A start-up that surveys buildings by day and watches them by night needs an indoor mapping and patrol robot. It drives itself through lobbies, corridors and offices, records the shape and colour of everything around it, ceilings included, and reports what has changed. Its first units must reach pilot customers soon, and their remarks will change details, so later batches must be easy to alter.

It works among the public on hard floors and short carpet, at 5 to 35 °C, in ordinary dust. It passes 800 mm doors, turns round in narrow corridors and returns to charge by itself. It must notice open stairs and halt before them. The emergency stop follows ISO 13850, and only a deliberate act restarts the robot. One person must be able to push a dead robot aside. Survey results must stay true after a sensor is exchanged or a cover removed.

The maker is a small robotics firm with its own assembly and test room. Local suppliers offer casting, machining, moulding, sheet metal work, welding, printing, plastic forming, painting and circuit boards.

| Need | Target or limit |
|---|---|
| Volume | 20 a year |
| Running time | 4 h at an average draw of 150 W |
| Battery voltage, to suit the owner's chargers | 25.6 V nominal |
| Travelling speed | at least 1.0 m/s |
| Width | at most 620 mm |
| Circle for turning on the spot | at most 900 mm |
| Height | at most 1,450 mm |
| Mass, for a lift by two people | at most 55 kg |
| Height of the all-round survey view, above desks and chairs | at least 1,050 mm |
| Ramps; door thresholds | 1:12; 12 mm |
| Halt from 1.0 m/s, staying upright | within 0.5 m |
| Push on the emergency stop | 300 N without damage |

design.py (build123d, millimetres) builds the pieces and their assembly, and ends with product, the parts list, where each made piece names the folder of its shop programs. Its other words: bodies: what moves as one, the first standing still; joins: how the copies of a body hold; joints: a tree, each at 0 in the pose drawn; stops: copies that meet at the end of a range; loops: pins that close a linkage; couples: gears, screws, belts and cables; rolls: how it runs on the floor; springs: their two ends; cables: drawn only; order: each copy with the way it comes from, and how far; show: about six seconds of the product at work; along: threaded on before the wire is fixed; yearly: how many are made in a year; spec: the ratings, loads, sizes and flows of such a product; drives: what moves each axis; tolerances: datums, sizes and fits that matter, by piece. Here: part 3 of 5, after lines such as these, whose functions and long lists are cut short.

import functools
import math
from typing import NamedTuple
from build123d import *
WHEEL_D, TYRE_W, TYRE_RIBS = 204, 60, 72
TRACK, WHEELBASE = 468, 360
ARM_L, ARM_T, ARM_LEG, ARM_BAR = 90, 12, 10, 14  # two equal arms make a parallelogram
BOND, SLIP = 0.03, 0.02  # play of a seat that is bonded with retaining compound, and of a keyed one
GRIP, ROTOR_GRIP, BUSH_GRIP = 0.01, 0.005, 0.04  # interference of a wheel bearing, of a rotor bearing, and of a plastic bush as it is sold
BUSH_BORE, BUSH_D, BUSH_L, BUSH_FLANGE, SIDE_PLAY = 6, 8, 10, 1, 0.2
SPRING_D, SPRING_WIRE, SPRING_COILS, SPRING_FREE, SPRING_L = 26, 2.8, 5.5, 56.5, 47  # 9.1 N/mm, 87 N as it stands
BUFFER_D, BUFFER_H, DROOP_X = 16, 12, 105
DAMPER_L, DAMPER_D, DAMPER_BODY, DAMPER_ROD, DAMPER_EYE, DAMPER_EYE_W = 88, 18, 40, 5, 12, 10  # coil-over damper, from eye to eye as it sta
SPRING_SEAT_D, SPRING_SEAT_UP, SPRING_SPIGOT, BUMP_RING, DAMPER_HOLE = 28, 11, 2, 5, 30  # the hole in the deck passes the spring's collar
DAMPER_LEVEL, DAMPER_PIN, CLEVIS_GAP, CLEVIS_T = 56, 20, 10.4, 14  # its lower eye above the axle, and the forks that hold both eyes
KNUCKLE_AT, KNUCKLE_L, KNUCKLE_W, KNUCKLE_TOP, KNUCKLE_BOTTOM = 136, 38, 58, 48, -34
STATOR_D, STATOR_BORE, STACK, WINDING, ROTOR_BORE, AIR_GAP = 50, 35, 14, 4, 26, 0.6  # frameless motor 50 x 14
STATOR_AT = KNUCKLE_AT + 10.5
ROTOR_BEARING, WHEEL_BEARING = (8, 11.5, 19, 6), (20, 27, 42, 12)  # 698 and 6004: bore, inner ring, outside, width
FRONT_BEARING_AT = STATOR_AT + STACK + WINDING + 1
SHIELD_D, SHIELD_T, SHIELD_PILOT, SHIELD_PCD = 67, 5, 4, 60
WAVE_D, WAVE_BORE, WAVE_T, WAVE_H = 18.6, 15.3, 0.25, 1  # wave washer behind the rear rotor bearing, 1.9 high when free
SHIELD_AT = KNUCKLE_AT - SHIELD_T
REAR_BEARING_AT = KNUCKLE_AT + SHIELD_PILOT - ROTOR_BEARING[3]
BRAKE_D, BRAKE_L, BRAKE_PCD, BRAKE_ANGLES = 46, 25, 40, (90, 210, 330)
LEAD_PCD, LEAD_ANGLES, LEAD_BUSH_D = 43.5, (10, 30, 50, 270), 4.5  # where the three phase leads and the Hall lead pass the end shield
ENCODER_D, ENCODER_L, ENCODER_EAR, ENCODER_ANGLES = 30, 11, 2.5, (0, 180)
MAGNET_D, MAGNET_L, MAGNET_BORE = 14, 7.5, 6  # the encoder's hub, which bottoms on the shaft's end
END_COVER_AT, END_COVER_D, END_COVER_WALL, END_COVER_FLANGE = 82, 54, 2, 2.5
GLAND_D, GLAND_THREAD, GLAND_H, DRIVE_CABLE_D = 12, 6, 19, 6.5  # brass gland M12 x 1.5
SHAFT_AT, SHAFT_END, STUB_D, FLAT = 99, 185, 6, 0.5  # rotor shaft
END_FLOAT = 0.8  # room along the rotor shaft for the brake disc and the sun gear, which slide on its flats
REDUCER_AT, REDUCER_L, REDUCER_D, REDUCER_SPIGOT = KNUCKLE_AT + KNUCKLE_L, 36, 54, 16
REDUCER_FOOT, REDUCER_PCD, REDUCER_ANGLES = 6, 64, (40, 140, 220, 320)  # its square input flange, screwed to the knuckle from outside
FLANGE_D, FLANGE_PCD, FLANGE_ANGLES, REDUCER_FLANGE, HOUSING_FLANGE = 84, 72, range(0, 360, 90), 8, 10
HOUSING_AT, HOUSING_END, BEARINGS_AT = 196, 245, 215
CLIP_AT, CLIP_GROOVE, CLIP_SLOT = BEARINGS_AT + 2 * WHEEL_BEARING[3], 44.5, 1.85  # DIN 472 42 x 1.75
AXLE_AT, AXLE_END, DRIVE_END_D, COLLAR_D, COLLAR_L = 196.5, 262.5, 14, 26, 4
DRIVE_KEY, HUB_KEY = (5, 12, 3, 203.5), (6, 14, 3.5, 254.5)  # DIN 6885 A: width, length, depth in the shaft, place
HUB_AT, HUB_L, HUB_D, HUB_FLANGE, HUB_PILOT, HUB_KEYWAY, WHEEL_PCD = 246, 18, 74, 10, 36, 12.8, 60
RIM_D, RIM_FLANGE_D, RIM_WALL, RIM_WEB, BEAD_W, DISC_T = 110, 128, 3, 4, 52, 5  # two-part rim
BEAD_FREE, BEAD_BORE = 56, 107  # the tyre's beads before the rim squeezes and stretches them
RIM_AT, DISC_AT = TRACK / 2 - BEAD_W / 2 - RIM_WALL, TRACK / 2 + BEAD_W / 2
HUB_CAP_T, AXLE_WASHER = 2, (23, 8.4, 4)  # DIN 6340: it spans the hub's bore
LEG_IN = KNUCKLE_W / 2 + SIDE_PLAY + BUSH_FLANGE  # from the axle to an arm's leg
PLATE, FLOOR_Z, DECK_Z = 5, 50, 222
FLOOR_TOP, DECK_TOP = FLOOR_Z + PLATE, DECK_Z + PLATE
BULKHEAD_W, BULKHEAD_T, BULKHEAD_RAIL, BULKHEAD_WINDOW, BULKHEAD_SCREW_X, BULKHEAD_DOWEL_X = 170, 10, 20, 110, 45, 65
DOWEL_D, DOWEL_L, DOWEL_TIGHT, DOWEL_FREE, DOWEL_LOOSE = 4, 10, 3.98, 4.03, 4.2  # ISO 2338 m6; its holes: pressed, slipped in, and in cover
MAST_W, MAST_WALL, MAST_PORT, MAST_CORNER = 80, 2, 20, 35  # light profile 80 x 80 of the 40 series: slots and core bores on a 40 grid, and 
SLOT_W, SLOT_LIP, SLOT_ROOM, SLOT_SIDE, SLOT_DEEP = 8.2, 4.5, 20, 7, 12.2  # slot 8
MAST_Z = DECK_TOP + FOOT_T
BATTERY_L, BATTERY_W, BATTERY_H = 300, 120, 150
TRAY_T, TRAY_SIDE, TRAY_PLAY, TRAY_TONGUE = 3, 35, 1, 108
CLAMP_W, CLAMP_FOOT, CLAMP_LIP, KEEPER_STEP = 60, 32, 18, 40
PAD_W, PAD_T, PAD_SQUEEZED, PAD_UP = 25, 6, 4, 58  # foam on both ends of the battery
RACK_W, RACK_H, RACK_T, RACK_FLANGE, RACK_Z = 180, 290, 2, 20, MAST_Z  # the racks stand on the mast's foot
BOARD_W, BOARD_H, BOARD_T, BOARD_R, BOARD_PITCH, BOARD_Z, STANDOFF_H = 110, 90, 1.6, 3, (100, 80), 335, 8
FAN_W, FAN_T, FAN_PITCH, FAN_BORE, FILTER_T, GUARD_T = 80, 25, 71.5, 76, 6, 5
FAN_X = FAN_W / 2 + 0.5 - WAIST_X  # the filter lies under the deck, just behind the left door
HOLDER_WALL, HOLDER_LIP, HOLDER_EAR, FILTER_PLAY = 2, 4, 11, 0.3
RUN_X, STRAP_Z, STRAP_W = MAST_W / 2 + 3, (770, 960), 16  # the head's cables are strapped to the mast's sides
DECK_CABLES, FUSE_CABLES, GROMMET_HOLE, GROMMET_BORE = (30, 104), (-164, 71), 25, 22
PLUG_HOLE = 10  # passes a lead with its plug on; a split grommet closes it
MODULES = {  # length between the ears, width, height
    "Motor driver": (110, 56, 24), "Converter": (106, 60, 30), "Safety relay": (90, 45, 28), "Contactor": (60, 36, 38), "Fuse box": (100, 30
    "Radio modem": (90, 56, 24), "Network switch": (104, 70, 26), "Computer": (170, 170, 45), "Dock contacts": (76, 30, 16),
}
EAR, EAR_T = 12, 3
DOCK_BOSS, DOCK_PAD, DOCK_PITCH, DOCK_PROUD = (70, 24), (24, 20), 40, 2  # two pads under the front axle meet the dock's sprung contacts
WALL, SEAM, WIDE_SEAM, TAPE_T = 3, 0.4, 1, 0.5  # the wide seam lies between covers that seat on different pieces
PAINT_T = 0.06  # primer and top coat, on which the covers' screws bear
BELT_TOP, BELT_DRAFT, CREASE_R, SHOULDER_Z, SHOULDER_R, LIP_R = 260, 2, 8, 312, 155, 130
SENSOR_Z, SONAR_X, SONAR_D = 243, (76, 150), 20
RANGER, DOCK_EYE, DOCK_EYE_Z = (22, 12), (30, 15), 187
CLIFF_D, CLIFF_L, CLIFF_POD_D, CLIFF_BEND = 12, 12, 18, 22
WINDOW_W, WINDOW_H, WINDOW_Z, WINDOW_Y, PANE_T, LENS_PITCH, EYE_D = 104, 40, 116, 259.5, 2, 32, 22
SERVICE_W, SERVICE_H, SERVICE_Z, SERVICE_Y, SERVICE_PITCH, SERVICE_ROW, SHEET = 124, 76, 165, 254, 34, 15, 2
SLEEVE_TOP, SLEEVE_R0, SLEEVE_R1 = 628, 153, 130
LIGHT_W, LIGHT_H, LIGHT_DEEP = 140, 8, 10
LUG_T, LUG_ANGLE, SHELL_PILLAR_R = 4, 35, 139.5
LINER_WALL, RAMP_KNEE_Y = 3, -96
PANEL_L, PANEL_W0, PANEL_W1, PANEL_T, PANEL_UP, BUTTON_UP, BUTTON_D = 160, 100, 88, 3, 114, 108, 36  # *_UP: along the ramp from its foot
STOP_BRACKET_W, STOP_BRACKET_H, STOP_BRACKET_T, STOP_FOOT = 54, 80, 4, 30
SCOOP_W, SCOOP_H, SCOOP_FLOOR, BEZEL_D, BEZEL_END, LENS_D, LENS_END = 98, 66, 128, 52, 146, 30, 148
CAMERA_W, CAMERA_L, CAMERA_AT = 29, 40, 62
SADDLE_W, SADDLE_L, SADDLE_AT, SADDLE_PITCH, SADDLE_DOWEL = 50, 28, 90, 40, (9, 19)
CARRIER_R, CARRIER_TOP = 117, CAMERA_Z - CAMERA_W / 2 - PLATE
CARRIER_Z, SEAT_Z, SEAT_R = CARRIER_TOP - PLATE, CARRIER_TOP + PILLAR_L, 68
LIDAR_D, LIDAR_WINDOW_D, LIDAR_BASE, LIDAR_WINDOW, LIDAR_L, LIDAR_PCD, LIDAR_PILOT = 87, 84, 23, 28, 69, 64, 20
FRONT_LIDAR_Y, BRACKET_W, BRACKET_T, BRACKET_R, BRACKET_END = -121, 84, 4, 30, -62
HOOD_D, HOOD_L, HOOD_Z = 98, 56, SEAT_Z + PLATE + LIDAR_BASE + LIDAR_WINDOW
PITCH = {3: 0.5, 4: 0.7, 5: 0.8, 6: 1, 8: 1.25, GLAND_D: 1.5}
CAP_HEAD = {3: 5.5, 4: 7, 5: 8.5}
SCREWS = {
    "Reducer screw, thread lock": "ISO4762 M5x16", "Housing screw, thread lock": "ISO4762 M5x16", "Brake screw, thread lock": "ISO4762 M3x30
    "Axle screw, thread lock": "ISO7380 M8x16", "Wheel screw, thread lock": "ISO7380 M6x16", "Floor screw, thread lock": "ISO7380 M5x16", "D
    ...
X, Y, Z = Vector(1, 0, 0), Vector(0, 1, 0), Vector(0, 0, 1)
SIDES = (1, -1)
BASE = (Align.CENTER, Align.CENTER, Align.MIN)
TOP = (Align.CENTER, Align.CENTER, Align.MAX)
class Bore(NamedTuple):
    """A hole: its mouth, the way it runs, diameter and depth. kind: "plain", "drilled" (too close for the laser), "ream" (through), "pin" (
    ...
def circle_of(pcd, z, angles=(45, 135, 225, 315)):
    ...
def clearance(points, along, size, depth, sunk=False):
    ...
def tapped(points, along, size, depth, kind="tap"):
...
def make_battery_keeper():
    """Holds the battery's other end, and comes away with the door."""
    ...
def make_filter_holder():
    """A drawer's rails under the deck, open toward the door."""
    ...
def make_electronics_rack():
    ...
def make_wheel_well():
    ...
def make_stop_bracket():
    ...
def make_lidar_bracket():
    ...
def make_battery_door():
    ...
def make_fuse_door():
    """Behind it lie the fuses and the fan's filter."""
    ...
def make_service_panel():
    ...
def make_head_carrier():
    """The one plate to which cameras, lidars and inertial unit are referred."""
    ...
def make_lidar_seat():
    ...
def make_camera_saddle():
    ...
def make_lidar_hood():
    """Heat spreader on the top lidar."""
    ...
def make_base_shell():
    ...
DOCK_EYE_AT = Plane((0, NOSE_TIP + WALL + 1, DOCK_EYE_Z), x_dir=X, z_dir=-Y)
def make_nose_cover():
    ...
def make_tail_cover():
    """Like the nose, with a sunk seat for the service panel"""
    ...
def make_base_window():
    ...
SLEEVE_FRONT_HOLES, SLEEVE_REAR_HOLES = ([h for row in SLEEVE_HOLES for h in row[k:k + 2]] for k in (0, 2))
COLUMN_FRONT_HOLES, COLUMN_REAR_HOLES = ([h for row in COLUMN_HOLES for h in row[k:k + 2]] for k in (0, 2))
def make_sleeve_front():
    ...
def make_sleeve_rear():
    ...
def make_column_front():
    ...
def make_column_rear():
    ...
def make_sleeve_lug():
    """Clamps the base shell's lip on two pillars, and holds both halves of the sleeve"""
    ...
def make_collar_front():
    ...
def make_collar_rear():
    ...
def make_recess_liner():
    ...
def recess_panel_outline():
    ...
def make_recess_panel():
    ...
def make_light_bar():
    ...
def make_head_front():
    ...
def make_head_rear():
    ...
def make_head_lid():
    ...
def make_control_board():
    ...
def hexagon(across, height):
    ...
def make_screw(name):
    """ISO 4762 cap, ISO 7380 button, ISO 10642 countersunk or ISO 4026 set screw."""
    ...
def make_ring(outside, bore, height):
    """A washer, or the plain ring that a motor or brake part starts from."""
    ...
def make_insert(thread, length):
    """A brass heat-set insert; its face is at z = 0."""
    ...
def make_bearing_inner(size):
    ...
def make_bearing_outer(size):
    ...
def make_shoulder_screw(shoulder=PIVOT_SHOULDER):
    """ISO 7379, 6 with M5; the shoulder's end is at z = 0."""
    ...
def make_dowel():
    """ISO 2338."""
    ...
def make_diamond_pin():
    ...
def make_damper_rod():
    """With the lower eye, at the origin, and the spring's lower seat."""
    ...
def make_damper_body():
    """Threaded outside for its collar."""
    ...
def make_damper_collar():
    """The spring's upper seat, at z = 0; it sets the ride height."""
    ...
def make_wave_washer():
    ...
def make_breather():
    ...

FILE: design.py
def make_split_grommet(grip, lead):
    """Closes round a lead in a panel whose top is at z = 0."""
    with BuildPart() as grommet:
        revolve(turned((lead, -grip - 1.5), (PLUG_HOLE - 0.4, -grip - 1.5), (PLUG_HOLE + 1.2, -grip), (PLUG_HOLE, -grip), (PLUG_HOLE, 0), (PLUG_HOLE + 3, 0), (PLUG_HOLE + 3, 1.5, 0.8), (lead, 1.5)), Axis.Z)
        Box(PLUG_HOLE, 0.3, 4 * grip, align=(Align.MIN, Align.CENTER, Align.CENTER), mode=Mode.SUBTRACT)
    return grommet.part


def make_pivot_bush():
    bore, outside, end = BUSH_BORE + 0.05, BUSH_D + BUSH_GRIP, BUSH_FLANGE - BUSH_L
    with BuildPart() as bush:
        revolve(turned((bore, end), (outside, end, 0.4), (outside, 0), (12, 0), (12, BUSH_FLANGE), (bore, BUSH_FLANGE, 0.3)), Axis.Z)
    return bush.part


def make_buffer():
    with BuildPart() as buffer:
        Cone(BUFFER_D / 2, BUFFER_D / 2 - 1.8, BUFFER_H, align=BASE)
        fillet(buffer.edges().sort_by(Axis.Z)[-1], 2)
    return buffer.part


def make_key(size):
    width, length = size[:2]
    with BuildPart() as key:
        with BuildSketch():
            SlotOverall(length, width)
        extrude(amount=width)
    return key.part


def make_circlip():
    outer = CLIP_GROOVE / 2
    with BuildPart() as clip:
        with BuildSketch():
            Circle(outer)
            with Locations((0, -0.8)):
                Circle(outer - 3.3, mode=Mode.SUBTRACT)
            with Locations((6, 3.6 - outer), (-6, 3.6 - outer)):
                Circle(2.6)
                Circle(1.25, mode=Mode.SUBTRACT)
            Rectangle(7.1, 2 * outer, align=(Align.CENTER, Align.MAX), mode=Mode.SUBTRACT)
        extrude(amount=1.75)
    return clip.part


def make_gland():
    """Body, seal and dome nut, drawn tight on the cable; its hexagon seats at z = 0."""
    with BuildPart() as gland:
        revolve(turned((0, -GLAND_THREAD), (GLAND_D, -GLAND_THREAD, 0.7), (GLAND_D, 0), (11.6, 0), (11.6, 6), (13.4, 6), (13.4, GLAND_H, 2), (0, GLAND_H)), Axis.Z)
        for z, height in ((0, 4.6), (6, 6)):
            with Locations((0, 0, z)):
                add(hexagon(14, height))
        Cylinder(DRIVE_CABLE_D / 2, 2 * GLAND_H, mode=Mode.SUBTRACT)
    return gland.part


def make_lead_bush():
    """Lines a lead's hole; its flange lies on z = 0."""
    outside, bore, end = LEAD_BUSH_D - 0.05, LEAD_BUSH_D - 1, -SHIELD_T - SHIELD_PILOT
    with BuildPart() as bush:
        revolve(turned((bore, end), (outside, end), (outside, 0), (outside + 1, 0), (outside + 1, 0.8), (bore, 0.8)), Axis.Z)
    return bush.part


def make_strap():
    """As it lies round the mast and the cables on both its sides."""
    half, side = MAST_W / 2, RUN_X + 2.5
    right = [(half, -half), (side, 7 - half), (side, half - 7), (half, half)]
    with BuildPart() as strap:
        with BuildSketch():
            bundle = Polygon(*right, *[(-x, -y) for x, y in right], align=None)
            offset(amount=1.5)
            add(bundle, mode=Mode.SUBTRACT)
        extrude(amount=STRAP_W / 2, both=True)
    return strap.part


def make_snap_bush():
    """Lines a cable hole in a plate whose top is at z = 0; four slits let its barbs spring."""
    hole, end = GROMMET_HOLE, -PLATE - 2
    with BuildPart() as bush:
        revolve(turned((GROMMET_BORE, end), (hole - 0.6, end), (hole + 1, -PLATE), (hole, -PLATE), (hole, 0), (hole + 4, 0), (hole + 4, 1.5, 0.6), (GROMMET_BORE, 1.5, 0.6)), Axis.Z)
        with PolarLocations(hole / 2, 4):
            Box(6, 2, -end, align=TOP, mode=Mode.SUBTRACT)
    return bush.part


def make_slot_nut():
    """T-slot nut for slot 8, M5; it bears under the lips at z = 0, and the slot runs along x. Its sprung ball holds it where it is set."""
    with BuildPart() as nut:
        with Locations((3, 0, 0)):
            Box(22, 13.5, 6.4, align=TOP)
            chamfer(nut.edges().filter_by(Axis.X).group_by(Axis.Z)[0], 2.4)
            Box(22, 7.8, 1.2, align=BASE)
        with Locations((11.65, 0, SLOT_LIP - SLOT_DEEP + 1.75)):
            Sphere(1.75)
        Hole(2.5)
    return nut.part


def make_stator():
    with BuildPart() as stack:
        add(make_ring(STATOR_D, STATOR_BORE, STACK))
        with PolarLocations(STATOR_BORE / 2, 18):
            Box(2.4, 1.2, STACK, align=BASE, mode=Mode.SUBTRACT)  # slot mouths
    return stack.part


def make_windings():
    with BuildPart() as windings:
        for z in (-WINDING, STACK):
            revolve(turned((STATOR_BORE + 2.6, z, 1), (STATOR_D - 3.2, z, 1), (STATOR_D - 3.2, z + WINDING, 1), (STATOR_BORE + 2.6, z + WINDING, 1)), Axis.Z)
    return windings.part


def make_hall_board():
    """A half ring below the axis, at its lead; the phase leads enter the windings above."""
    with BuildPart() as board:
        add(make_ring(STATOR_D - 4, STATOR_BORE + 0.8, 1.2))
        split(bisect_by=Plane.XZ, keep=Keep.TOP)
    return board.part


def make_rotor():
    outside = STATOR_BORE - 2 * AIR_GAP
    with BuildPart() as rotor:
        add(make_ring(outside, ROTOR_BORE, STACK + 4))
        with PolarLocations(outside / 2, 20):
            Box(4.2, 0.5, STACK + 4, align=BASE, mode=Mode.SUBTRACT)  # between the magnets
    return rotor.part


@functools.cache
def flatted_bore(length):
    """The room for the rotor shaft's end with its flat."""
    with BuildPart() as room:
        Cylinder((STUB_D + BOND) / 2, length, align=BASE)
        split(bisect_by=Plane.XZ.offset(FLAT - (STUB_D + BOND) / 2))
    return room.part


BRAKE_TAPS = tapped(circle_of(BRAKE_PCD, BRAKE_L, ENCODER_ANGLES), -Z, 3, 6)
ENCODER_HOLES = clearance(circle_of(BRAKE_PCD, ENCODER_EAR, ENCODER_ANGLES), -Z, 3, ENCODER_EAR)
MAGNET_TAP = tapped([(0, MAGNET_D / 2, MAGNET_BORE / 2)], -Y, 3, MAGNET_D / 2 - 2)


def make_brake_body():
    """Coil body with its three spacer sleeves; the friction face is at z = 0."""
    with BuildPart() as body:
        with Locations((0, 0, 6.6)):
            add(make_ring(BRAKE_D, 11.5, BRAKE_L - 6.6))
        with Locations(circle_of(BRAKE_PCD, 0, BRAKE_ANGLES)):
            Cylinder(2.5, 7, align=BASE)
            Cylinder(1.6, BRAKE_L, align=BASE, mode=Mode.SUBTRACT)
        drill(BRAKE_TAPS)
    return body.part


def make_brake_plate():
    with BuildPart() as plate:
        add(make_ring(BRAKE_D - 1, 11.5, 2.5))
        with Locations(circle_of(BRAKE_PCD, 0, BRAKE_ANGLES)):
            Hole(2.7)
    return plate.part


def make_brake_disc():
    with BuildPart() as disc:
        Cylinder(16.5, 4, align=BASE)
        Cylinder(5.25, 8, align=BASE)
        add(flatted_bore(8), mode=Mode.SUBTRACT)
    return disc.part


def make_encoder_reader():
    """A cap on two ears, open toward the brake."""
    with BuildPart() as reader:
        with BuildSketch():
            SlotOverall(BRAKE_D, 8)
        extrude(amount=ENCODER_EAR)
        revolve(turned((0, 0), (ENCODER_D, 0), (ENCODER_D, ENCODER_L, 1), (0, ENCODER_L)), Axis.Z)
        Cylinder(MAGNET_D / 2 + 1.5, ENCODER_L - 1.5, align=BASE, mode=Mode.SUBTRACT)
        drill(ENCODER_HOLES)
    return reader.part


def make_encoder_ring():
    """The magnet's hub; its set screw bears on the shaft's flat."""
    with BuildPart() as ring:
        Cylinder(MAGNET_D / 2, MAGNET_L, align=BASE)
        Cylinder((STUB_D + BOND) / 2, MAGNET_BORE, align=BASE, mode=Mode.SUBTRACT)
        drill(MAGNET_TAP)
    return ring.part


REDUCER_TAPS = tapped(circle_of(FLANGE_PCD, HOUSING_AT - REDUCER_AT, FLANGE_ANGLES), -Z, 5, REDUCER_FLANGE)
REDUCER_HOLES = clearance(circle_of(REDUCER_PCD, REDUCER_FOOT, REDUCER_ANGLES), -Z, 5, REDUCER_FOOT)
REDUCER_ACCESS = [Bore(p, -Z, CAP_HEAD[5] + 1, REDUCER_FLANGE) for p in circle_of(REDUCER_PCD, HOUSING_AT - REDUCER_AT, REDUCER_ANGLES)]  # those screws and their key pass the output flange
CARRIER_AT, SUN_D, OUTPUT_D = 14, 12, 40  # the reducer's output carrier and sun gear


def make_reducer_housing():
    flange, pilot, spigot = HOUSING_AT - REDUCER_AT, REDUCER_D - 0.03, REDUCER_SPIGOT - 0.03
    with BuildPart() as housing:
        revolve(turned((SUN_D + 0.4, -2), (spigot, -2, 0.3), (spigot, 0), (REDUCER_D, 0), (REDUCER_D, flange - REDUCER_FLANGE), (FLANGE_D, flange - REDUCER_FLANGE, 2), (FLANGE_D, flange), (pilot, flange), (pilot, REDUCER_L, 0.5),
                       (25.4, REDUCER_L), (25.4, REDUCER_L - 7), (OUTPUT_D + 1, REDUCER_L - 7), (OUTPUT_D + 1, CARRIER_AT - 0.5), (SUN_D + 0.4, CARRIER_AT - 0.5)), Axis.Z)
        with BuildSketch():
            RectangleRounded(KNUCKLE_W, KNUCKLE_W, 4)
            Circle(REDUCER_SPIGOT, mode=Mode.SUBTRACT)
        extrude(amount=REDUCER_FOOT)
        drill(REDUCER_TAPS + REDUCER_HOLES + REDUCER_ACCESS)
    return housing.part


def make_reducer_output():
    """The second stage's carrier, with a keyed bore."""
    socket = AXLE_AT - REDUCER_AT - 0.5
    with BuildPart() as carrier:
        revolve(turned((0, CARRIER_AT), (OUTPUT_D, CARRIER_AT), (OUTPUT_D, REDUCER_L - 7.5), (25, REDUCER_L - 7.5), (25, REDUCER_L), (DRIVE_END_D, REDUCER_L, 0.4), (DRIVE_END_D, socket), (0, socket)), Axis.Z)
        with Locations((0, 0, socket)):
            Box(DRIVE_END_D / 2 + 2.3, DRIVE_KEY[0], REDUCER_L, align=(Align.MIN, Align.CENTER, Align.MIN), mode=Mode.SUBTRACT)
    return carrier.part


def make_reducer_sun():
    with BuildPart() as sun:
        Cylinder(SUN_D / 2, CARRIER_AT - 0.1, align=BASE)  # it floats between the shaft's flat and the carrier
        add(flatted_bore(SHAFT_END + END_FLOAT - REDUCER_AT), mode=Mode.SUBTRACT)
    return sun.part

def make_tyre():
    r, bead, half = WHEEL_D / 2, RIM_FLANGE_D / 2 + 0.5, TYRE_W / 2
    with BuildPart() as tyre:
        with BuildSketch(Plane.XZ) as section:
            side = [(BEAD_BORE / 2, BEAD_FREE / 2), (bead, BEAD_FREE / 2), (bead + 8, half), (r, half)]
            Polygon(*[(x, -z) for x, z in side], *side[::-1], align=None)
            fillet(section.vertices().group_by(Axis.X)[-1], 20)
        revolve(axis=Axis.Z)
        with PolarLocations(r, TYRE_RIBS, 180 / TYRE_RIBS):
            Box(7, 2.6, TYRE_W, rotation=(8, 0, 0), mode=Mode.SUBTRACT)  # cross grooves
    return tyre.part


def make_battery():
    with BuildPart() as pack:
        Box(BATTERY_L, BATTERY_W, BATTERY_H, align=BASE)
        fillet(pack.edges(), 5)
        with BuildSketch(Plane.XZ):  # grip; the fingers hook up behind its lip
            with Locations((BATTERY_L / 2, 0)):
                Polygon((0, 68), (0, 94), (-5, 94), (-5, 108), (-26, 108), (-26, 68), align=None)
        extrude(amount=42, both=True, mode=Mode.SUBTRACT)
        with Locations((BATTERY_L / 2, BATTERY_SOCKET_Y, BATTERY_SOCKET_Z)):
            Box(16, 16, 32, mode=Mode.SUBTRACT)  # keyed load and charge sockets, which face the door
    return pack.part


def make_battery_pad():
    with BuildPart() as pad:
        Box(PAD_W, CLAMP_W - 10, PAD_T, align=TOP)
    return pad.part


def make_panel_tape():
    with BuildPart() as tape:
        extrude(recess_panel_outline(), TAPE_T)
    return tape.part


BATTERY_SOCKET_Y, BATTERY_SOCKET_Z = 43, 127
TERMINAL = 8  # depth of a unit's sockets


PLUGS = {"Motor driver": 7, "Converter": 2, "Safety relay": 6, "Contactor": 4, "Fuse box": 4, "Regulator": 4, "Radio modem": 3, "Network switch": 5, "Dock contacts": 2}
USB, RJ45, D_SUB, DC_INLET = (13, 6), (12, 11), (17, 9), (12, 8)
# The computer's sockets lie in its lower (-1) and upper (1) edge, where plugs have room to stand 40 out: supply, depth camera, modem, serial line, network; inertial unit, five cameras
COMPUTER_SOCKETS = [(-1, 48, DC_INLET), (-1, 0, USB), (-1, -24, USB), (-1, -48, D_SUB), (-1, 24, RJ45), *[(1, at, USB) for at in (-10, -30, -50, 10, 30, 50)]]


def sockets_of(name):
    """The floor of each of a unit's keyed sockets, with z pointing out, and its size."""
    length, width, height = MODULES[name]
    if name == "Computer":
        return [(Plane((way * (length / 2 - TERMINAL), at, 26), x_dir=Y, z_dir=X * way).location, size) for way, at, size in COMPUTER_SOCKETS]
    row, size = [(k - (PLUGS[name] - 1) / 2) * (length - 6) / PLUGS[name] for k in range(PLUGS[name])], (min(14, length / PLUGS[name] - 5), 9)
    if name == "Fuse box":
        return [(Plane((x, width / 2 - TERMINAL, height / 2), x_dir=X, z_dir=Y).location, size) for x in row]
    return [(Pos(x, width / 2 - 9, height - TERMINAL), size) for x in row]


def make_module(name, fins=0):
    """A boxed unit with two ears, cooling fins and keyed sockets."""
    length, width, height = MODULES[name]
    with BuildPart() as unit:
        Box(length, width, height, align=BASE)
        chamfer(unit.edges().group_by(Axis.Z)[-1], 1.5)
        Box(length + 2 * EAR, width - 4, EAR_T, align=BASE)
        if fins:
            with Locations((0, -8, height)):
                with GridLocations((length - 10) / fins, 0, fins, 1):
                    Box((length - 10) / fins / 2, width - 24, 12, mode=Mode.SUBTRACT)
        for floor, size in sockets_of(name):
            with Locations(floor):
                Box(*size, TERMINAL, align=BASE, mode=Mode.SUBTRACT)
        if name == "Fuse box":
            with Locations([(floor.position.X, 0, height) for floor, _ in sockets_of(name)[1:]]):
                Box(5, 19, 6, align=BASE)  # the blade fuses' heads
        if name == "Dock contacts":
            with BuildSketch():
                RectangleRounded(*DOCK_BOSS, 3)
            extrude(amount=-PLATE - DOCK_PROUD)
        drill(ear_holes(name))
    return unit.part


def make_dock_pad():
    with BuildPart() as pad:
        Box(*DOCK_PAD, 1.5, align=TOP)
        chamfer(pad.edges().group_by(Axis.Z)[0], 1)
    return pad.part


def make_fan_frame():
    with BuildPart() as frame:
        with BuildSketch():
            RectangleRounded(FAN_W, FAN_W, 4)
            Circle(FAN_BORE / 2, mode=Mode.SUBTRACT)
            with GridLocations(FAN_PITCH, FAN_PITCH, 2, 2):
                Circle(2.15, mode=Mode.SUBTRACT)
        extrude(amount=FAN_T)
        with Locations((0, 0, FAN_T)):
            Cylinder(17.5, 3, align=TOP)
            for angle in (0, 90):
                Box(FAN_W - 2, 4, 3, rotation=(0, 0, angle), align=TOP)
    return frame.part


def make_fan_rotor():
    with BuildPart() as rotor:
        Cylinder(17.5, FAN_T - 5, align=BASE)
        with Locations((0, 0, (FAN_T - 5) / 2)):
            with PolarLocations(26, 7):
                Box(21, 20, 1.2, rotation=(40, 0, 0))
    return rotor.part


def make_fan_grid(thickness):
    """The filter's frame, or the finger guard."""
    with BuildPart() as frame:
        with BuildSketch():
            RectangleRounded(FAN_W, FAN_W, 4)
            with GridLocations(FAN_PITCH, FAN_PITCH, 2, 2):
                Circle(2.25, mode=Mode.SUBTRACT)
            with GridLocations(9, 9, 7, 7):
                Rectangle(7.8, 7.8, mode=Mode.SUBTRACT)
        extrude(amount=thickness)
    return frame.part


def make_standoff():
    """Self-clinching; z = 0 is the sheet's far face."""
    return make_ring(STANDOFF_D, 3, RACK_T + STANDOFF_H)


def make_clinch_nut():
    with BuildPart() as nut:
        revolve(turned((4, -0.9), (CLINCH_D, -0.9), (CLINCH_D, 0), (7.9, 0), (7.9, 2), (4, 2)), Axis.Z)
    return nut.part


def make_panel_nut(thread, height=3):
    with BuildPart() as nut:
        add(hexagon(thread + 4, height))
        Hole(thread / 2)
    return nut.part


def make_panel_unit(name):
    """A switch or socket that comes through the panel from behind; its shoulder is at z = 0."""
    thread, body, depth = PANEL_UNITS[name]
    with BuildPart() as unit:
        Cylinder(body / 2, depth, align=TOP)
        Cylinder(thread / 2, 9, align=BASE)
        if name == "Main switch":
            Box(KEY_NOTCH[0] - 0.3, KEY_NOTCH[1] - 0.3, SHEET - 0.3, align=(Align.CENTER, Align.MIN, Align.MIN))
        with Locations((0, 0, 9)):
            if name == "Main switch":
                Box(5, thread - 3, 10, align=BASE)
            elif name == "Brake release":
                Cylinder(thread / 2 - 2, 2, align=BASE)
            else:
                Cylinder(thread / 2 - 1.5, 8, align=TOP, mode=Mode.SUBTRACT)
    return unit.part


def make_start_button():
    with BuildPart() as button:
        revolve(turned((0, -32), (20, -32), (20, -16), (22, -16), (22, 0), (BUTTON_D, 0), (BUTTON_D, 3, 1.2), (BUTTON_D - 8, 3), (BUTTON_D - 8, 2.4), (BUTTON_D - 9, 2.4), (BUTTON_D - 9, 3), (0, 3)), Axis.Z)
    return button.part


def make_stop_body():
    with BuildPart() as body:
        revolve(turned((0, -13), (16.6, -13), (16.6, -20), (18.6, -20), (19.7, -18), (19, -18), (19, -13), (22, -13), (22, 0), (29.5, 0), (29.5, 11, 1), (16, 11), (16, 20), (0, 20)), Axis.Z)
        with Locations((0, 0, -13)):
            for angle in (0, 90):
                Box(22, 3, 7, rotation=(0, 0, angle), align=TOP, mode=Mode.SUBTRACT)  # four barbed fingers hold the contact block
    return body.part


def make_stop_head():
    with BuildPart() as head:
        Cylinder(20, 19, align=BASE)
        fillet(head.edges().sort_by(Axis.Z)[-1], 8)
    return head.part


def make_stop_contacts():
    with BuildPart() as block:
        Box(30, 38, 33, align=TOP)
        revolve(turned((0, 0), (19, 0), (19, -4), (20, -4), (20, -6), (0, -6)), Axis.Z, mode=Mode.SUBTRACT)
        with Locations((0, 0, -2)):
            Box(20, 3, 4, align=TOP)  # a rib between the fingers keeps it from turning
    return block.part


def make_sonar():
    with BuildPart() as sonar:
        revolve(turned((0, -16), (SONAR_D, -16, 1), (SONAR_D, 0), (SONAR_D + 4, 0), (SONAR_D + 4, 1.6, 0.8), (16, 1.6), (16, 0.8), (15, 0.8), (15, 1.6), (0, 1.6)), Axis.Z)
    return sonar.part


def make_cliff_sensor():
    with BuildPart() as sensor:
        revolve(turned((0, -CLIFF_L), (CLIFF_D, -CLIFF_L, 0.8), (CLIFF_D, 0), (CLIFF_D + 3, 0), (CLIFF_D + 3, 1.2, 0.5), (CLIFF_D - 3, 1.2), (CLIFF_D - 3, 0.6), (0, 0.6)), Axis.Z)
    return sensor.part


def make_range_finder(size, snout):
    """Sender and receiver in an oval snout; the body's front is at z = 0."""
    width, height = size
    with BuildPart() as sensor:
        Box(width + 4, height + 4, 8, align=TOP)
        with BuildSketch():
            SlotOverall(width, height)
        extrude(amount=snout)
        with Locations([(side * (width - height) / 2, 0, snout) for side in SIDES]):
            Cylinder(height / 2 - 1.8, 1, align=TOP, mode=Mode.SUBTRACT)
    return sensor.part


DEPTH_CAMERA_TAPS = tapped([(h.at[0], 0, 0) for h in DEPTH_CAMERA_HOLES], Z, 3, 7)


def make_depth_camera():
    with BuildPart() as camera:
        with BuildSketch():
            SlotOverall(90, 25)
        extrude(amount=23)
        with Locations([(k * LENS_PITCH, 0, 23) for k in (-1, 0, 1)]):
            Cylinder(EYE_D / 2, 5, align=BASE)
            Cylinder(EYE_D / 2 - 2, 5, align=BASE, mode=Mode.SUBTRACT)
        drill(DEPTH_CAMERA_TAPS)
    return camera.part


def make_depth_lens():
    with BuildPart() as lens:
        Cylinder(EYE_D / 2 - 2, 4.8, align=BASE)
        fillet(lens.edges().sort_by(Axis.Z)[-1], 3)
    return lens.part


CAMERA_TAPS = tapped([(0, -CAMERA_W / 2, SADDLE_AT - CAMERA_AT + h.at[0]) for h in SADDLE_SINKS], Y, 3, 6)


def make_camera():
    with BuildPart() as camera:
        Box(CAMERA_W, CAMERA_W, CAMERA_L, align=BASE)
        chamfer(camera.edges().filter_by(Axis.Z), 1.5)
        Box(13, 6, 5, align=BASE, mode=Mode.SUBTRACT)  # USB socket
        with Locations((0, 0, CAMERA_L)):  # lens barrel on its C-mount
            Cylinder(12.7, 4, align=BASE)
        with Locations((0, 0, CAMERA_L + 4)):
            Cylinder(LENS_D / 2, BEZEL_END - 5 - CAMERA_AT - CAMERA_L - 4, align=BASE)
        drill(CAMERA_TAPS)
    return camera.part


def make_fisheye_glass():
    r, rise = LENS_D / 2 - 1, LENS_END - BEZEL_END + 5
    with BuildPart() as glass:
        ball = (r * r + rise * rise) / (2 * rise)
        with Locations((0, 0, rise - ball)):
            Sphere(ball)
        split(bisect_by=Plane.XY)
    return glass.part


LIDAR_TAPS = tapped(circle_of(LIDAR_PCD, 0), Z, 3, 8)


def make_lidar_base():
    with BuildPart() as base:
        revolve(turned((0, -9), (LIDAR_PILOT - 0.05, -9, 0.5), (LIDAR_PILOT - 0.05, 0), (LIDAR_D, 0), (LIDAR_D, LIDAR_BASE, 1), (0, LIDAR_BASE)), Axis.Z)  # its socket is its pilot
        drill(LIDAR_TAPS)
    return base.part


def make_lidar_window():
    return make_ring(LIDAR_WINDOW_D, LIDAR_WINDOW_D - 4, LIDAR_WINDOW)


def make_lidar_top():
    with BuildPart() as top:
        Cylinder(LIDAR_D / 2, LIDAR_L - LIDAR_BASE - LIDAR_WINDOW, align=BASE)
        chamfer(top.edges().sort_by(Axis.Z)[-1], 1)
    return top.part


def make_lidar_rotor():
    with BuildPart() as rotor:
        Cylinder(6, LIDAR_WINDOW, align=BASE)
        with Locations((0, 0, 2)):
            Cylinder(36, LIDAR_WINDOW - 4, align=BASE)
        with Locations((0, -36, LIDAR_WINDOW / 2)):
            Box(60, 20, LIDAR_WINDOW - 4, mode=Mode.SUBTRACT)
        with Locations([Pos(side * 12, -26, LIDAR_WINDOW / 2) * Rot(90, 0, 0) for side in SIDES]):
            Cylinder(9, 4, align=BASE)  # sending and receiving lens
    return rotor.part


def make_aerial():
    with BuildPart() as aerial:
        Cylinder(3, PLATE, align=TOP)
        Cone(7, 5, 50, align=BASE)
    return aerial.part


def make_inertial_unit():
    with BuildPart() as unit:
        Box(28, 30, 15, align=BASE)
        Box(44, 20, EAR_T, align=BASE)
        drill(INERTIAL_HOLES)
    return unit.part


def make_light_strip():
    with BuildPart() as strip:
        add(make_ring(2 * (SLEEVE_R0 - LIGHT_DEEP), 2 * (SLEEVE_R0 - LIGHT_DEEP - 2), LIGHT_H))
        Box(LIGHT_W - 20, SLEEVE_R0, LIGHT_H, align=(Align.CENTER, Align.MAX, Align.MIN), mode=Mode.INTERSECT)
    return strip.part


# ================================================================ assembly
def on_drives(at, piece, turn=Rot(0, 0, 0)):
    """One copy on each wheel's axis, this far from the middle plane."""
    return [corner * Pos(0, 0, at) * turn * piece for corner in CORNERS]


def put_at(places, piece):
    return [(place if isinstance(place, Location) else Pos(place)) * piece for place in places]


def mouths(holes, places=(Location(),), lift=0.0):
    return [place * hole.mouth * Pos(0, 0, lift) for place in places for hole in holes]


def drive_frames(at, turn=Rot(0, 0, 0)):
    return [corner * Pos(0, 0, at) * turn for corner in CORNERS]


def diamond(place, relief):
    return "Diamond pin", Plane(place.position, x_dir=relief, z_dir=Plane(place).z_dir).location


def dowel_pairs(places):
    """A dowel and a diamond pin by turns; the pin is relieved along the line between the two."""
    return [pin for a, b in zip(places[::2], places[1::2]) for pin in (("Dowel", a), diamond(b, b.position - a.position))]


INWARD = Rot(0, 180, 0)
FLOOR_AT, DECK_AT, CARRIER_PLATE_AT = [Pos(0, 0, FLOOR_Z)], [Pos(0, 0, DECK_Z)], [Pos(0, 0, CARRIER_Z)]
ARM_PLACES = ARMS[0] + ARMS[1]
BUSH_ENDS = [Plane((ARM_L, side * LEG_IN, 0), z_dir=Y * -side).location for side in SIDES]
BULKHEAD_BUSH_AT = [place * hole.mouth * (Pos(0, 0, -BULKHEAD_T) * INWARD if k % 2 == 0 else Location()) for k, place in enumerate(BULKHEADS) for hole in BULKHEAD_BUSHES]
SPRINGS = [place * Pos(0, 0, SPRING_SEAT_UP) for place in DAMPERS]
DAMPER_PINS = mouths(KNUCKLE_CLEVIS[:1], drive_frames(KNUCKLE_AT), -DAMPER_PIN) + mouths(MOUNT_CLEVIS[:1], MOUNTS, -DAMPER_PIN)
MAGNET_AT = SHAFT_AT + MAGNET_BORE
MAST_AT = Pos(0, 0, MAST_Z)
CLINCH_NUTS = [place * h.mouth * Pos(0, 0, -h.depth) * INWARD for place, holes in (*zip(RACKS, RACK_NUTS), (CLAMP_AT, CLAMP_NUTS), (KEEPER_AT, KEEPER_NUTS)) for h in holes]
BULKHEAD_TOPS = [diamond(place, X) if k in (1, 2) else ("Dowel", place) for k, place in enumerate(mouths(BULKHEAD_DOWELS[2:], BULKHEADS))]  # the outer two locate the deck; all hold their bulkheads upright
DOWELS = {  # by the copy into which they are pressed
    **{f"Bulkhead-{k + 1}": dowel_pairs(mouths(BULKHEAD_DOWELS[:2], [place])) + [BULKHEAD_TOPS[k]] for k, place in enumerate(BULKHEADS)},
    "Mast-1": dowel_pairs(mouths(MAST_DOWELS, [MAST_AT])) + [("Dowel", place) for place in mouths(MAST_PEGS, [MAST_AT])],
    "Mast foot-1": dowel_pairs(mouths(FOOT_DOWELS, [Pos(0, 0, DECK_TOP)])),
    "Head carrier-1": dowel_pairs(mouths(SADDLE_DOWELS, SADDLES, -PLATE) + mouths(BRACKET_DOWELS, [BRACKET_AT], -BRACKET_T)),
    **{f"Pin pillar-{k + 1}": [pin] for k, pin in enumerate(dowel_pairs(mouths(PILLAR_PIN, [Pos(p) for p in PIN_PILLARS])))},
}
DEPTH_CAMERA_AT = BULKHEADS[0] * Pos(0, WINDOW_Z - FLOOR_TOP, BULKHEAD_T)
BELT_RANGERS = [end * on_belt(0).location * Pos(0, 0, -WALL - 0.3) for end in ENDS]
FAN_AT = Pos(FAN_X, 0, DECK_TOP)
BUTTON_AT = RAMP.location * Pos(0, BUTTON_UP, TAPE_T + PANEL_T)
HOOD_AT = Pos(0, 0, HOOD_Z)
ALL_COVER_HOLES = SLEEVE_FRONT_HOLES + SLEEVE_REAR_HOLES + COLUMN_FRONT_HOLES + COLUMN_REAR_HOLES
INSERTED = SLEEVE_HOLES[0][::2] + SLEEVE_HOLES[0][1::2] + SLEEVE_HOLES[1] + COLUMN_HOLES[0] + COLUMN_HOLES[1]
SCREW_AT = {
    "Reducer screw, thread lock": mouths(REDUCER_HOLES, drive_frames(REDUCER_AT)),
    "Housing screw, thread lock": [m * Pos(0, 0, -HOUSING_FLANGE) * INWARD for m in mouths(HOUSING_HOLES, drive_frames(HOUSING_AT))],
    "Brake screw, thread lock": mouths(SHIELD_HOLES[4:7], drive_frames(SHIELD_AT), BRAKE_L),
    "Encoder screw, thread lock": mouths(ENCODER_HOLES, drive_frames(SHIELD_AT - BRAKE_L, INWARD)),
    "Magnet screw, thread lock": mouths(MAGNET_TAP, drive_frames(MAGNET_AT, INWARD), STUB_D / 2 - FLAT + 4 - MAGNET_D / 2),
    "End cover screw, thread lock": mouths(SHIELD_HOLES[:4], drive_frames(SHIELD_AT), END_COVER_FLANGE),
    "Axle screw, thread lock": drive_frames(HUB_AT + HUB_L + AXLE_WASHER[2]),
    "Wheel screw, thread lock": mouths(DISC_HOLES, drive_frames(DISC_AT)),
    "Floor screw, thread lock": mouths(FLOOR_FRAME, FLOOR_AT),
    "Deck screw, thread lock": mouths(DECK_FRAME, DECK_AT),
    "Mount screw, thread lock": mouths(DECK_MOUNTS, DECK_AT),
    "Pillar screw": mouths(DECK_PILLARS, DECK_AT) + mouths(CARRIER_PILLARS, CARRIER_PLATE_AT),
    "Shell screw, nylon patch": mouths(SHELL_HOLES, lift=LUG_T),
    "Seat screw": mouths(SEAT_SINKS, [Pos(0, 0, SEAT_Z)]),
    "Mast screw": mouths(FOOT_HOLES, [Pos(0, 0, DECK_TOP)]),
    "Foot screw": mouths(DECK_FOOT, DECK_AT),
    "Carrier screw": mouths(CARRIER_MAST, CARRIER_PLATE_AT),
    "Tray screw": mouths(TRAY_SINKS, [Pos(0, 0, FLOOR_TOP)]),
    "Clamp screw": mouths(CLAMP_HOLES, [CLAMP_AT]),
    "Keeper screw": mouths(DOOR_KEEPER, DOORS[:1]),
    "Holder screw, nylon patch": mouths(HOLDER_HOLES, [HOLDER_AT]),
    "Module screw, nylon patch": [m for name, places in MODULE_AT.items() for m in mouths(ear_holes(name), places)],
    "Fan screw, nylon patch": [Pos(x, y, DECK_TOP + FAN_T + GUARD_T) for x, y, _ in FAN_POINTS],
    "Rack screw": mouths(RACK_HOLES, RACKS),
    "Stop bracket screw": mouths(STOP_BRACKET_HOLES, [STOP_AT]),
    "Collar screw, thread lock": mouths(COLLAR_HOLES),
    "Liner screw, thread lock": mouths(LINER_HOLES),
    "Board screw": mouths(BOARD_HOLES, [BOARD_AT]),
    "Nose screw": mouths(FLOOR_NOSE, FLOOR_AT) + mouths(DECK_NOSE, DECK_AT),
    "Door screw": mouths(DOOR_HOLES, DOORS),
    "Well screw": mouths(WELL_HOLES, WELLS),
    "Service panel screw": mouths(SERVICE_HOLES, [SERVICE_AT]),
    "Depth camera screw": mouths(DEPTH_CAMERA_HOLES, BULKHEADS[:1]),
    "Cover screw": mouths(ALL_COVER_HOLES, lift=PAINT_T),
    "Head screw, thread lock": mouths(TAB_HOLES),
    "Lid screw": mouths(LID_HOLES, lift=PAINT_T),
    "Camera screw": mouths(SADDLE_SINKS, SADDLES),
    "Saddle screw": mouths(SADDLE_HOLES, SADDLES),
    "Lidar screw": mouths(SEAT_LIDAR, [Pos(0, 0, SEAT_Z)]) + mouths(BRACKET_LIDAR, [BRACKET_AT]),
    "Bracket screw": mouths(BRACKET_HOLES, [BRACKET_AT]),
    "Inertial unit screw": mouths(INERTIAL_HOLES, [Pos(0, 0, CARRIER_TOP)]),
    "Hood screw, thread lock": mouths(HOOD_TAPS, [HOOD_AT], (LIDAR_D - HOOD_D) / 2 + 5),
}


def screws(name):
    return put_at(SCREW_AT[name], make_screw(SCREWS[name]))


def dowels(name, piece):
    return [place * Pos(0, 0, -DOWEL_L / 2) * piece for pins in DOWELS.values() for kind, place in pins if kind == name]


def modules(name, fins=0):
    return put_at(MODULE_AT[name], make_module(name, fins))


def in_slot(seat):
    """A slot nut under this point of the mast's face."""
    face = Plane(seat)
    return Plane(face.origin - face.z_dir * SLOT_LIP, x_dir=Z, z_dir=face.z_dir).location


if __name__ == "__main__":
    assembly = Compound(children=[
        *put_at(FLOOR_AT, make_floor_plate()),  # Floor plate
        *put_at(BULKHEADS, make_bulkhead()),  # Bulkhead
        *put_at(POSTS, make_post()),  # Post
        *put_at(DECK_AT, make_deck()),  # Deck
        *put_at(SHELL_PILLARS + HEAD_PILLARS[::2], make_pillar()),  # Pillar
        *put_at(PIN_PILLARS, make_pin_pillar()),  # Pin pillar
        Pos(0, 0, DECK_TOP) * make_mast_foot(),  # Mast foot-1
        MAST_AT * make_mast(),  # Mast-1
        *dowels("Dowel", make_dowel()),  # Dowel
        *dowels("Diamond pin", make_diamond_pin()),  # Diamond pin
        *put_at(map(in_slot, SLOT_NUTS), make_slot_nut()),  # Slot nut
        *put_at(DECK_GROMMETS + HEAD_GROMMETS, make_snap_bush()),  # Cable bush
        *put_at(CLIFF_GROMMETS, make_split_grommet(PLATE, 3.2)),  # Sensor grommet

        *put_at(ARM_PLACES, make_suspension_arm()),  # Suspension arm
        *put_at([arm * end for arm in ARM_PLACES for end in BUSH_ENDS] + BULKHEAD_BUSH_AT, make_pivot_bush()),  # Pivot bush
        *put_at(mouths(KNUCKLE_PIVOTS, drive_frames(KNUCKLE_AT)), make_shoulder_screw()),  # Outer pivot, thread lock
        *put_at(mouths(ARM_TAPS, ARM_PLACES), make_shoulder_screw()),  # Inner pivot, thread lock
        *put_at(SPRINGS, make_spring()),  # Spring
        *put_at(DAMPERS, make_damper_rod()),  # Damper rod
        *put_at(DAMPERS, make_damper_body()),  # Damper body
        *put_at([place * Pos(0, 0, SPRING_L) for place in SPRINGS], make_damper_collar()),  # Damper collar
        *put_at(MOUNTS, make_damper_mount()),  # Damper mount
        *put_at(DAMPER_PINS, make_shoulder_screw(DAMPER_PIN)),  # Damper pin, thread lock
        *put_at([place * Pos(0, 0, SPRING_SPIGOT) for place in SPRINGS], make_ring(BUFFER_D, DAMPER_ROD, BUMP_RING)),  # Bump buffer
        *put_at([(side * DROOP_X, y, FLOOR_TOP) for side, y in WHEELS], make_buffer()),  # Droop buffer

        *on_drives(KNUCKLE_AT, make_knuckle()),  # Knuckle
        *put_at(mouths(KNUCKLE_BREATHERS, drive_frames(KNUCKLE_AT)), make_breather()),  # Breather plug
        *on_drives(STATOR_AT, make_stator()),  # Motor stator
        *on_drives(STATOR_AT, make_windings()),  # Motor windings
        *on_drives(STATOR_AT - WINDING - 1.2, make_hall_board()),  # Motor Hall sensors
        *on_drives(STATOR_AT - 2, make_rotor()),  # Motor rotor
        *on_drives(SHAFT_AT, make_rotor_shaft()),  # Rotor shaft
        *put_at(drive_frames(FRONT_BEARING_AT) + drive_frames(REAR_BEARING_AT), make_bearing_outer(ROTOR_BEARING)),  # Rotor bearing outer ring
        *put_at(drive_frames(FRONT_BEARING_AT) + drive_frames(REAR_BEARING_AT), make_bearing_inner(ROTOR_BEARING)),  # Rotor bearing inner ring
        *on_drives(SHIELD_AT, make_end_shield()),  # End shield
        *on_drives(REAR_BEARING_AT - WAVE_H, make_wave_washer()),  # Wave washer

        *on_drives(SHIELD_AT, make_brake_body(), INWARD),  # Brake body
        *on_drives(SHIELD_AT - 4, make_brake_plate(), INWARD),  # Brake plate
        *on_drives(SHIELD_AT, make_brake_disc(), INWARD),  # Brake disc
        *on_drives(SHIELD_AT - BRAKE_L, make_encoder_reader(), INWARD),  # Encoder reader
        *on_drives(MAGNET_AT, make_encoder_ring(), INWARD),  # Encoder ring
        *on_drives(END_COVER_AT, make_end_cover()),  # End cover
        *on_drives(END_COVER_AT, make_gland(), INWARD),  # Drive gland
        *put_at(mouths(SHIELD_LEADS, drive_frames(SHIELD_AT)), make_lead_bush()),  # Lead bush
        *on_drives(REDUCER_AT, make_reducer_housing()),  # Reducer housing
        *on_drives(REDUCER_AT, make_reducer_sun()),  # Reducer sun gear
        *on_drives(REDUCER_AT, make_reducer_output()),  # Reducer output
        *on_drives(HOUSING_AT, make_bearing_housing()),  # Bearing housing
        *put_at(drive_frames(BEARINGS_AT) + drive_frames(BEARINGS_AT + WHEEL_BEARING[3]), make_bearing_outer(WHEEL_BEARING)),  # Wheel bearing outer ring
        *put_at(drive_frames(BEARINGS_AT) + drive_frames(BEARINGS_AT + WHEEL_BEARING[3]), make_bearing_inner(WHEEL_BEARING)),  # Wheel bearing inner ring
        *on_drives(CLIP_AT, make_circlip()),  # Circlip
        *on_drives(AXLE_AT, make_axle()),  # Axle
        *on_drives(AXLE_AT, make_key(DRIVE_KEY), AXLE_KEYS[0].location),  # Drive key
        *on_drives(AXLE_AT, make_key(HUB_KEY), AXLE_KEYS[1].location),  # Hub key
        *on_drives(CLIP_AT, make_axle_spacer()),  # Axle spacer
        *on_drives(HUB_AT, make_hub()),  # Hub
        *on_drives(HUB_AT + HUB_L, make_ring(*AXLE_WASHER)),  # Axle washer
        *on_drives(RIM_AT, make_rim()),  # Rim
        *on_drives(TRACK / 2, make_tyre()),  # Tyre
        *on_drives(DISC_AT, make_wheel_disc()),  # Wheel disc

        Pos(0, 0, FLOOR_TOP) * make_battery_tray(),  # Battery tray-1
        Pos(0, 0, FLOOR_TOP + TRAY_T) * make_battery(),  # Battery-1
        CLAMP_AT * make_battery_clamp(),  # Battery clamp-1
        KEEPER_AT * make_battery_keeper(),  # Battery keeper-1
        *put_at([place * Pos(CLAMP_X - TRAY_T / 2, 0, PAD_UP) * Rot(0, 90, 0) for place in (CLAMP_AT, KEEPER_AT)], make_battery_pad()),  # Battery pad
        *modules("Motor driver", 10),  # Motor driver
        *modules("Converter", 10),  # Converter
        *modules("Safety relay"),  # Safety relay
        *modules("Contactor"),  # Contactor
        *modules("Fuse box"),  # Fuse box
        *modules("Regulator", 10),  # Regulator
        *modules("Dock contacts"),  # Dock contacts
        *put_at([(side * DOCK_PITCH / 2, -WHEELBASE / 2, FLOOR_Z - DOCK_PROUD) for side in SIDES], make_dock_pad()),  # Dock pad
        *modules("Radio modem"),  # Radio modem
        *modules("Network switch"),  # Network switch
        *modules("Computer", 16),  # Computer
        *put_at(RACKS, make_electronics_rack()),  # Electronics rack
        BOARD_AT * make_control_board(),  # Control board-1
        *put_at(mouths(RACK_STANDOFFS, RACKS[:1], -RACK_T), make_standoff()),  # Standoff
        *put_at(CLINCH_NUTS, make_clinch_nut()),  # Clinch nut
        *put_at([(0, 0, z) for z in STRAP_Z], make_strap()),  # Cable strap
        HOLDER_AT * make_filter_holder(),  # Filter holder-1
        HOLDER_AT * Pos(0, 0, -FILTER_T - FILTER_PLAY) * make_fan_grid(FILTER_T),  # Fan filter-1
        FAN_AT * Pos(0, 0, FAN_T) * make_fan_grid(GUARD_T),  # Fan guard-1
        FAN_AT * make_fan_frame(),  # Fan frame-1
        FAN_AT * Pos(0, 0, 2) * make_fan_rotor(),  # Fan rotor-1
        STOP_AT * make_stop_bracket(),  # Stop bracket-1
        STOP_AT * make_stop_body(),  # Emergency stop body-1
        STOP_AT * Pos(0, 0, 20) * make_stop_head(),  # Emergency stop button-1
        STOP_AT * Pos(0, 0, -STOP_BRACKET_T - 6) * make_panel_nut(22, 6),  # Emergency stop nut-1
        STOP_AT * Pos(0, 0, -14) * make_stop_contacts(),  # Emergency stop contacts-1

        make_nose_cover(),  # Nose cover-1
        Plane((0, PANE_T - WINDOW_Y, WINDOW_Z), x_dir=X, z_dir=-Y).location * make_base_window(),  # Base window-1
        DEPTH_CAMERA_AT * make_depth_camera(),  # Depth camera-1
        *put_at([DEPTH_CAMERA_AT * Pos(side * LENS_PITCH, 0, 23) for side in SIDES], make_depth_lens()),  # Depth camera lens
        DEPTH_CAMERA_AT * Pos(0, 0, 23) * make_depth_lens(),  # Depth camera projector-1
        DOCK_EYE_AT.location * make_range_finder(DOCK_EYE, WALL),  # Dock sensor-1
        *put_at(BELT_RANGERS, make_range_finder(RANGER, WALL)),  # Range finder
        *put_at(CLIFF_PLACES, make_cliff_sensor()),  # Cliff sensor
        *put_at([p.location for p in SONARS], make_sonar()),  # Sonar
        ENDS[1] * make_tail_cover(),  # Tail cover-1
        SERVICE_AT * make_service_panel(),  # Service panel-1
        PANEL_UNIT_AT["Main switch"] * make_panel_unit("Main switch"),  # Main switch-1
        PANEL_UNIT_AT["Charge socket"] * make_panel_unit("Charge socket"),  # Charge socket-1
        PANEL_UNIT_AT["Service port"] * make_panel_unit("Service port"),  # Service port-1
        PANEL_UNIT_AT["Brake release"] * make_panel_unit("Brake release"),  # Brake release-1
        PANEL_UNIT_AT["Main switch"] * Pos(0, 0, SHEET) * make_panel_nut(22),  # Main switch nut-1
        PANEL_UNIT_AT["Charge socket"] * Pos(0, 0, SHEET) * make_panel_nut(20),  # Charge socket nut-1
        PANEL_UNIT_AT["Service port"] * Pos(0, 0, SHEET) * make_panel_nut(16),  # Service port nut-1
        PANEL_UNIT_AT["Brake release"] * Pos(0, 0, SHEET) * make_panel_nut(16),  # Brake release nut-1
        *put_at(mouths(NOSE_INSERTS, ENDS), make_insert(4, 6)),  # Nose insert
        *put_at(mouths(insert_holes(INSERTED) + SERVICE_INSERTS), make_insert(3, 5)),  # Cover insert
        *put_at(WELLS, make_wheel_well()),  # Wheel well
        DOORS[0] * make_battery_door(),  # Battery door-1
        DOORS[1] * make_fuse_door(),  # Fuse door-1
        make_base_shell(),  # Base shell-1
        *put_at(ENDS, make_sleeve_lug()),  # Sleeve lug
        Pos(0, 0, SHOULDER_Z) * make_light_bar(),  # Light bar-1
        Pos(0, 0, SHOULDER_Z) * make_light_strip(),  # LED strip-1
        make_sleeve_front(),  # Sleeve front-1
        make_sleeve_rear(),  # Sleeve rear-1
        make_collar_front(),  # Collar front-1
        make_collar_rear(),  # Collar rear-1
        make_recess_liner(),  # Recess liner-1
        RAMP.location * Pos(0, PANEL_UP) * make_panel_tape(),  # Panel tape-1
        RAMP.location * Pos(0, PANEL_UP, TAPE_T) * make_recess_panel(),  # Recess panel-1
        BUTTON_AT * make_start_button(),  # Start button-1
        BUTTON_AT * Pos(0, 0, -PANEL_T - TAPE_T - LINER_WALL - 3) * make_panel_nut(22),  # Start button nut-1
        make_column_front(),  # Column front-1
        make_column_rear(),  # Column rear-1

        *put_at(CARRIER_PLATE_AT, make_head_carrier()),  # Head carrier
        make_head_front(),  # Head front-1
        make_head_rear(),  # Head rear-1
        make_head_lid(),  # Head lid-1
        *put_at(SADDLES, make_camera_saddle()),  # Camera saddle
        *put_at(CAMERAS, make_camera()),  # Camera
        *put_at([place * Pos(0, 0, BEZEL_END - 5 - CAMERA_AT) for place in CAMERAS], make_fisheye_glass()),  # Camera lens
        Pos(0, 0, CARRIER_TOP) * make_inertial_unit(),  # Inertial unit-1
        *put_at(AERIALS, make_aerial()),  # Radio aerial
        Pos(0, 0, SEAT_Z) * make_lidar_seat(),  # Lidar seat-1
        BRACKET_AT * make_lidar_bracket(),  # Lidar bracket-1
        *put_at(LIDARS, make_lidar_base()),  # Lidar base
        *put_at([place * Pos(0, 0, LIDAR_BASE) for place in LIDARS], make_lidar_window()),  # Lidar window
        *put_at([place * Pos(0, 0, LIDAR_BASE) for place in LIDARS], make_lidar_rotor()),  # Lidar rotor
        *put_at([place * Pos(0, 0, LIDAR_BASE + LIDAR_WINDOW) for place in LIDARS], make_lidar_top()),  # Lidar top
        HOOD_AT * make_lidar_hood(),  # Lidar hood-1

        *screws("Reducer screw, thread lock"),  # Reducer screw, thread lock
        *screws("Housing screw, thread lock"),  # Housing screw, thread lock
        *screws("Brake screw, thread lock"),  # Brake screw, thread lock
        *screws("Encoder screw, thread lock"),  # Encoder screw, thread lock
        *screws("Magnet screw, thread lock"),  # Magnet screw, thread lock
        *screws("End cover screw, thread lock"),  # End cover screw, thread lock
        *screws("Axle screw, thread lock"),  # Axle screw, thread lock
        *screws("Wheel screw, thread lock"),  # Wheel screw, thread lock
        *screws("Floor screw, thread lock"),  # Floor screw, thread lock
        *screws("Deck screw, thread lock"),  # Deck screw, thread lock
        *screws("Mount screw, thread lock"),  # Mount screw, thread lock
        *screws("Pillar screw"),  # Pillar screw
        *screws("Shell screw, nylon patch"),  # Shell screw, nylon patch
        *screws("Seat screw"),  # Seat screw
        *screws("Mast screw"),  # Mast screw
        *screws("Foot screw"),  # Foot screw
        *screws("Carrier screw"),  # Carrier screw
        *screws("Tray screw"),  # Tray screw
        *screws("Clamp screw"),  # Clamp screw
        *screws("Keeper screw"),  # Keeper screw
        *screws("Holder screw, nylon patch"),  # Holder screw, nylon patch
        *screws("Module screw, nylon patch"),  # Module screw, nylon patch
        *screws("Fan screw, nylon patch"),  # Fan screw, nylon patch
        *screws("Rack screw"),  # Rack screw
        *screws("Stop bracket screw"),  # Stop bracket screw
        *screws("Collar screw, thread lock"),  # Collar screw, thread lock
        *screws("Liner screw, thread lock"),  # Liner screw, thread lock
        *screws("Board screw"),  # Board screw
        *screws("Nose screw"),  # Nose screw
        *screws("Door screw"),  # Door screw
        *screws("Well screw"),  # Well screw
        *screws("Service panel screw"),  # Service panel screw
        *screws("Depth camera screw"),  # Depth camera screw
        *screws("Cover screw"),  # Cover screw
        *screws("Head screw, thread lock"),  # Head screw, thread lock
        *screws("Lid screw"),  # Lid screw
        *screws("Camera screw"),  # Camera screw
        *screws("Saddle screw"),  # Saddle screw
        *screws("Lidar screw"),  # Lidar screw
        *screws("Bracket screw"),  # Bracket screw
        *screws("Inertial unit screw"),  # Inertial unit screw
        *screws("Hood screw, thread lock"),  # Hood screw, thread lock
    ])


# ================================================================ product
def one(piece, *numbers):
    return [f"{piece}-{n}" for n in numbers or (1,)]


def many(piece, count, first=1):
    return one(piece, *range(first, first + count))


def own(piece, k, each=1):
    """The copies of a piece on corner k (0 to 3), which has this many of them."""
    return many(piece, each, k * each + 1)


def owns(k, *pieces):
    return [copy for piece in pieces for copy in own(piece, k)]


def made(material, finish, *names):
    return {name: {"folder": name.lower().replace(" ", "_"), "material": material, "finish": finish} for name in names}


def bought(what, material, finish, grams, threads=(), **words):
    return {"bought": what, "material": material, "finish": finish, "grams": grams, **({"threads": list(threads)} if threads else {}), **words}


def female(holes):
    return [{"male": False, "d": h.d, "pitch": PITCH[h.d], "from": list(h.at), "to": list(Vector(h.at) + h.along * h.depth)} for h in holes]


def thread(male, d, pitch, start, end):
    return [{"male": male, "d": d, "pitch": pitch, "from": [0, 0, start], "to": [0, 0, end]}]


def put(copies, way=Z, travel=60):
    return {"put": copies if isinstance(copies, list) else [copies], "from": [round(v, 4) for v in way], "travel": travel}


def axis_of(place):
    return Plane(place).z_dir


def drive_in(screw, numbers=None, travel=None):
    """Steps that drive these screws home, those of one direction together."""
    steps = {}
    for n in numbers or range(1, len(SCREW_AT[screw]) + 1):
        steps.setdefault(tuple(round(v, 4) + 0 for v in axis_of(SCREW_AT[screw][n - 1])), []).append(f"{screw}-{n}")
    return [put(copies, way, travel or int(SCREWS[screw].split("x")[1]) + 4) for way, copies in steps.items()]


def span(k, each, first=1):
    return range(first + k * each, first + (k + 1) * each)


def group(name, *steps):
    return {"group": name, "steps": [s for step in steps for s in (step if isinstance(step, list) else [step])]}


def first(*copies):
    return {"put": list(copies)}


ALLOY, SHEET_ALLOY = "aluminium 6061-T6", "aluminium 5052-H32"
BLACK, ANODISED, BRIGHT = "#17191b paint", "#1b1c1e anodised aluminium", "aluminium"
MOTOR = "frameless brushless torque motor 50 x 14, bore 26, 24 V winding, 0.42 N m, 130 W, Hall sensors"
REDUCER = "two-stage planetary reducer 54 mm, 25:1, 15 N m, square input flange, keyed hollow output with lip seal"
DAMPER = "coil-over oil damper 18 mm, 28 stroke, 500 N s/m, eyes for 6 mm pins, with threaded collar and bump ring"
BRAKE, ENCODER = "spring-applied brake 0.12 N m, 24 V 5 W, 46 x 25, hub with a 6 mm D-bore", "magnetic incremental encoder kit 30 mm, on-axis, hub for a 6 mm shaft, 1024 pulses, 5 V"
DOCK = "charging contact block with two pads, 10 A, with fuse, blocking diode and a contact that tells when it is docked"
LIDAR, CAMERA = "spinning multi-beam lidar 87 mm, 32 beams, 100 m, 24 V 16 W over Ethernet, with its motor and encoder", "global-shutter USB camera 29 x 29 with fisheye lens, 5 V 3 W"
STOP, FAN = "emergency stop button for a 22 mm hole, latching mushroom head", "axial fan 80 x 25 with solid corners, 24 V 2.4 W"
DEPTH = "stereo depth camera 90 x 25 x 25, USB, 5 V 2 W"
START, PIVOT = "metal push button 22 mm, 36 mm head, 2 NO, 24 V", "shoulder screw 6 x 16, M5, ISO 7379, 12.9"
UNITS = {"Main switch": "rotary main switch 22 mm, 48 V 40 A", "Charge socket": "charge socket GX20, 4 pins, 10 A, with a pilot pin", "Service port": "Ethernet service port M16, 8 pins",
         "Brake release": "latching push switch 16 mm, 1 NO and 1 NC, 36 V 3 A"}
PIECES = {
    **made(ALLOY, ANODISED, "Floor plate", "Deck", "Bulkhead", "Post", "Knuckle", "End cover", "Suspension arm", "Damper mount", "Rim", "Wheel disc", "Head carrier", "Lidar seat", "Camera saddle"),
    **made(ALLOY, BRIGHT, "Bearing housing", "Pillar", "Pin pillar", "Mast foot"),
    **made(ALLOY, "#6c6d70 anodised aluminium", "Lidar hood"),
    **made("aluminium 6063-T6", BRIGHT, "Mast"),
    **made("aluminium 7075-T6", BRIGHT, "Hub"),
    **made("alloy steel 42CrMo4", "steel", "Axle", "Rotor shaft"),
    **made("steel C45", "zinc steel", "End shield"),
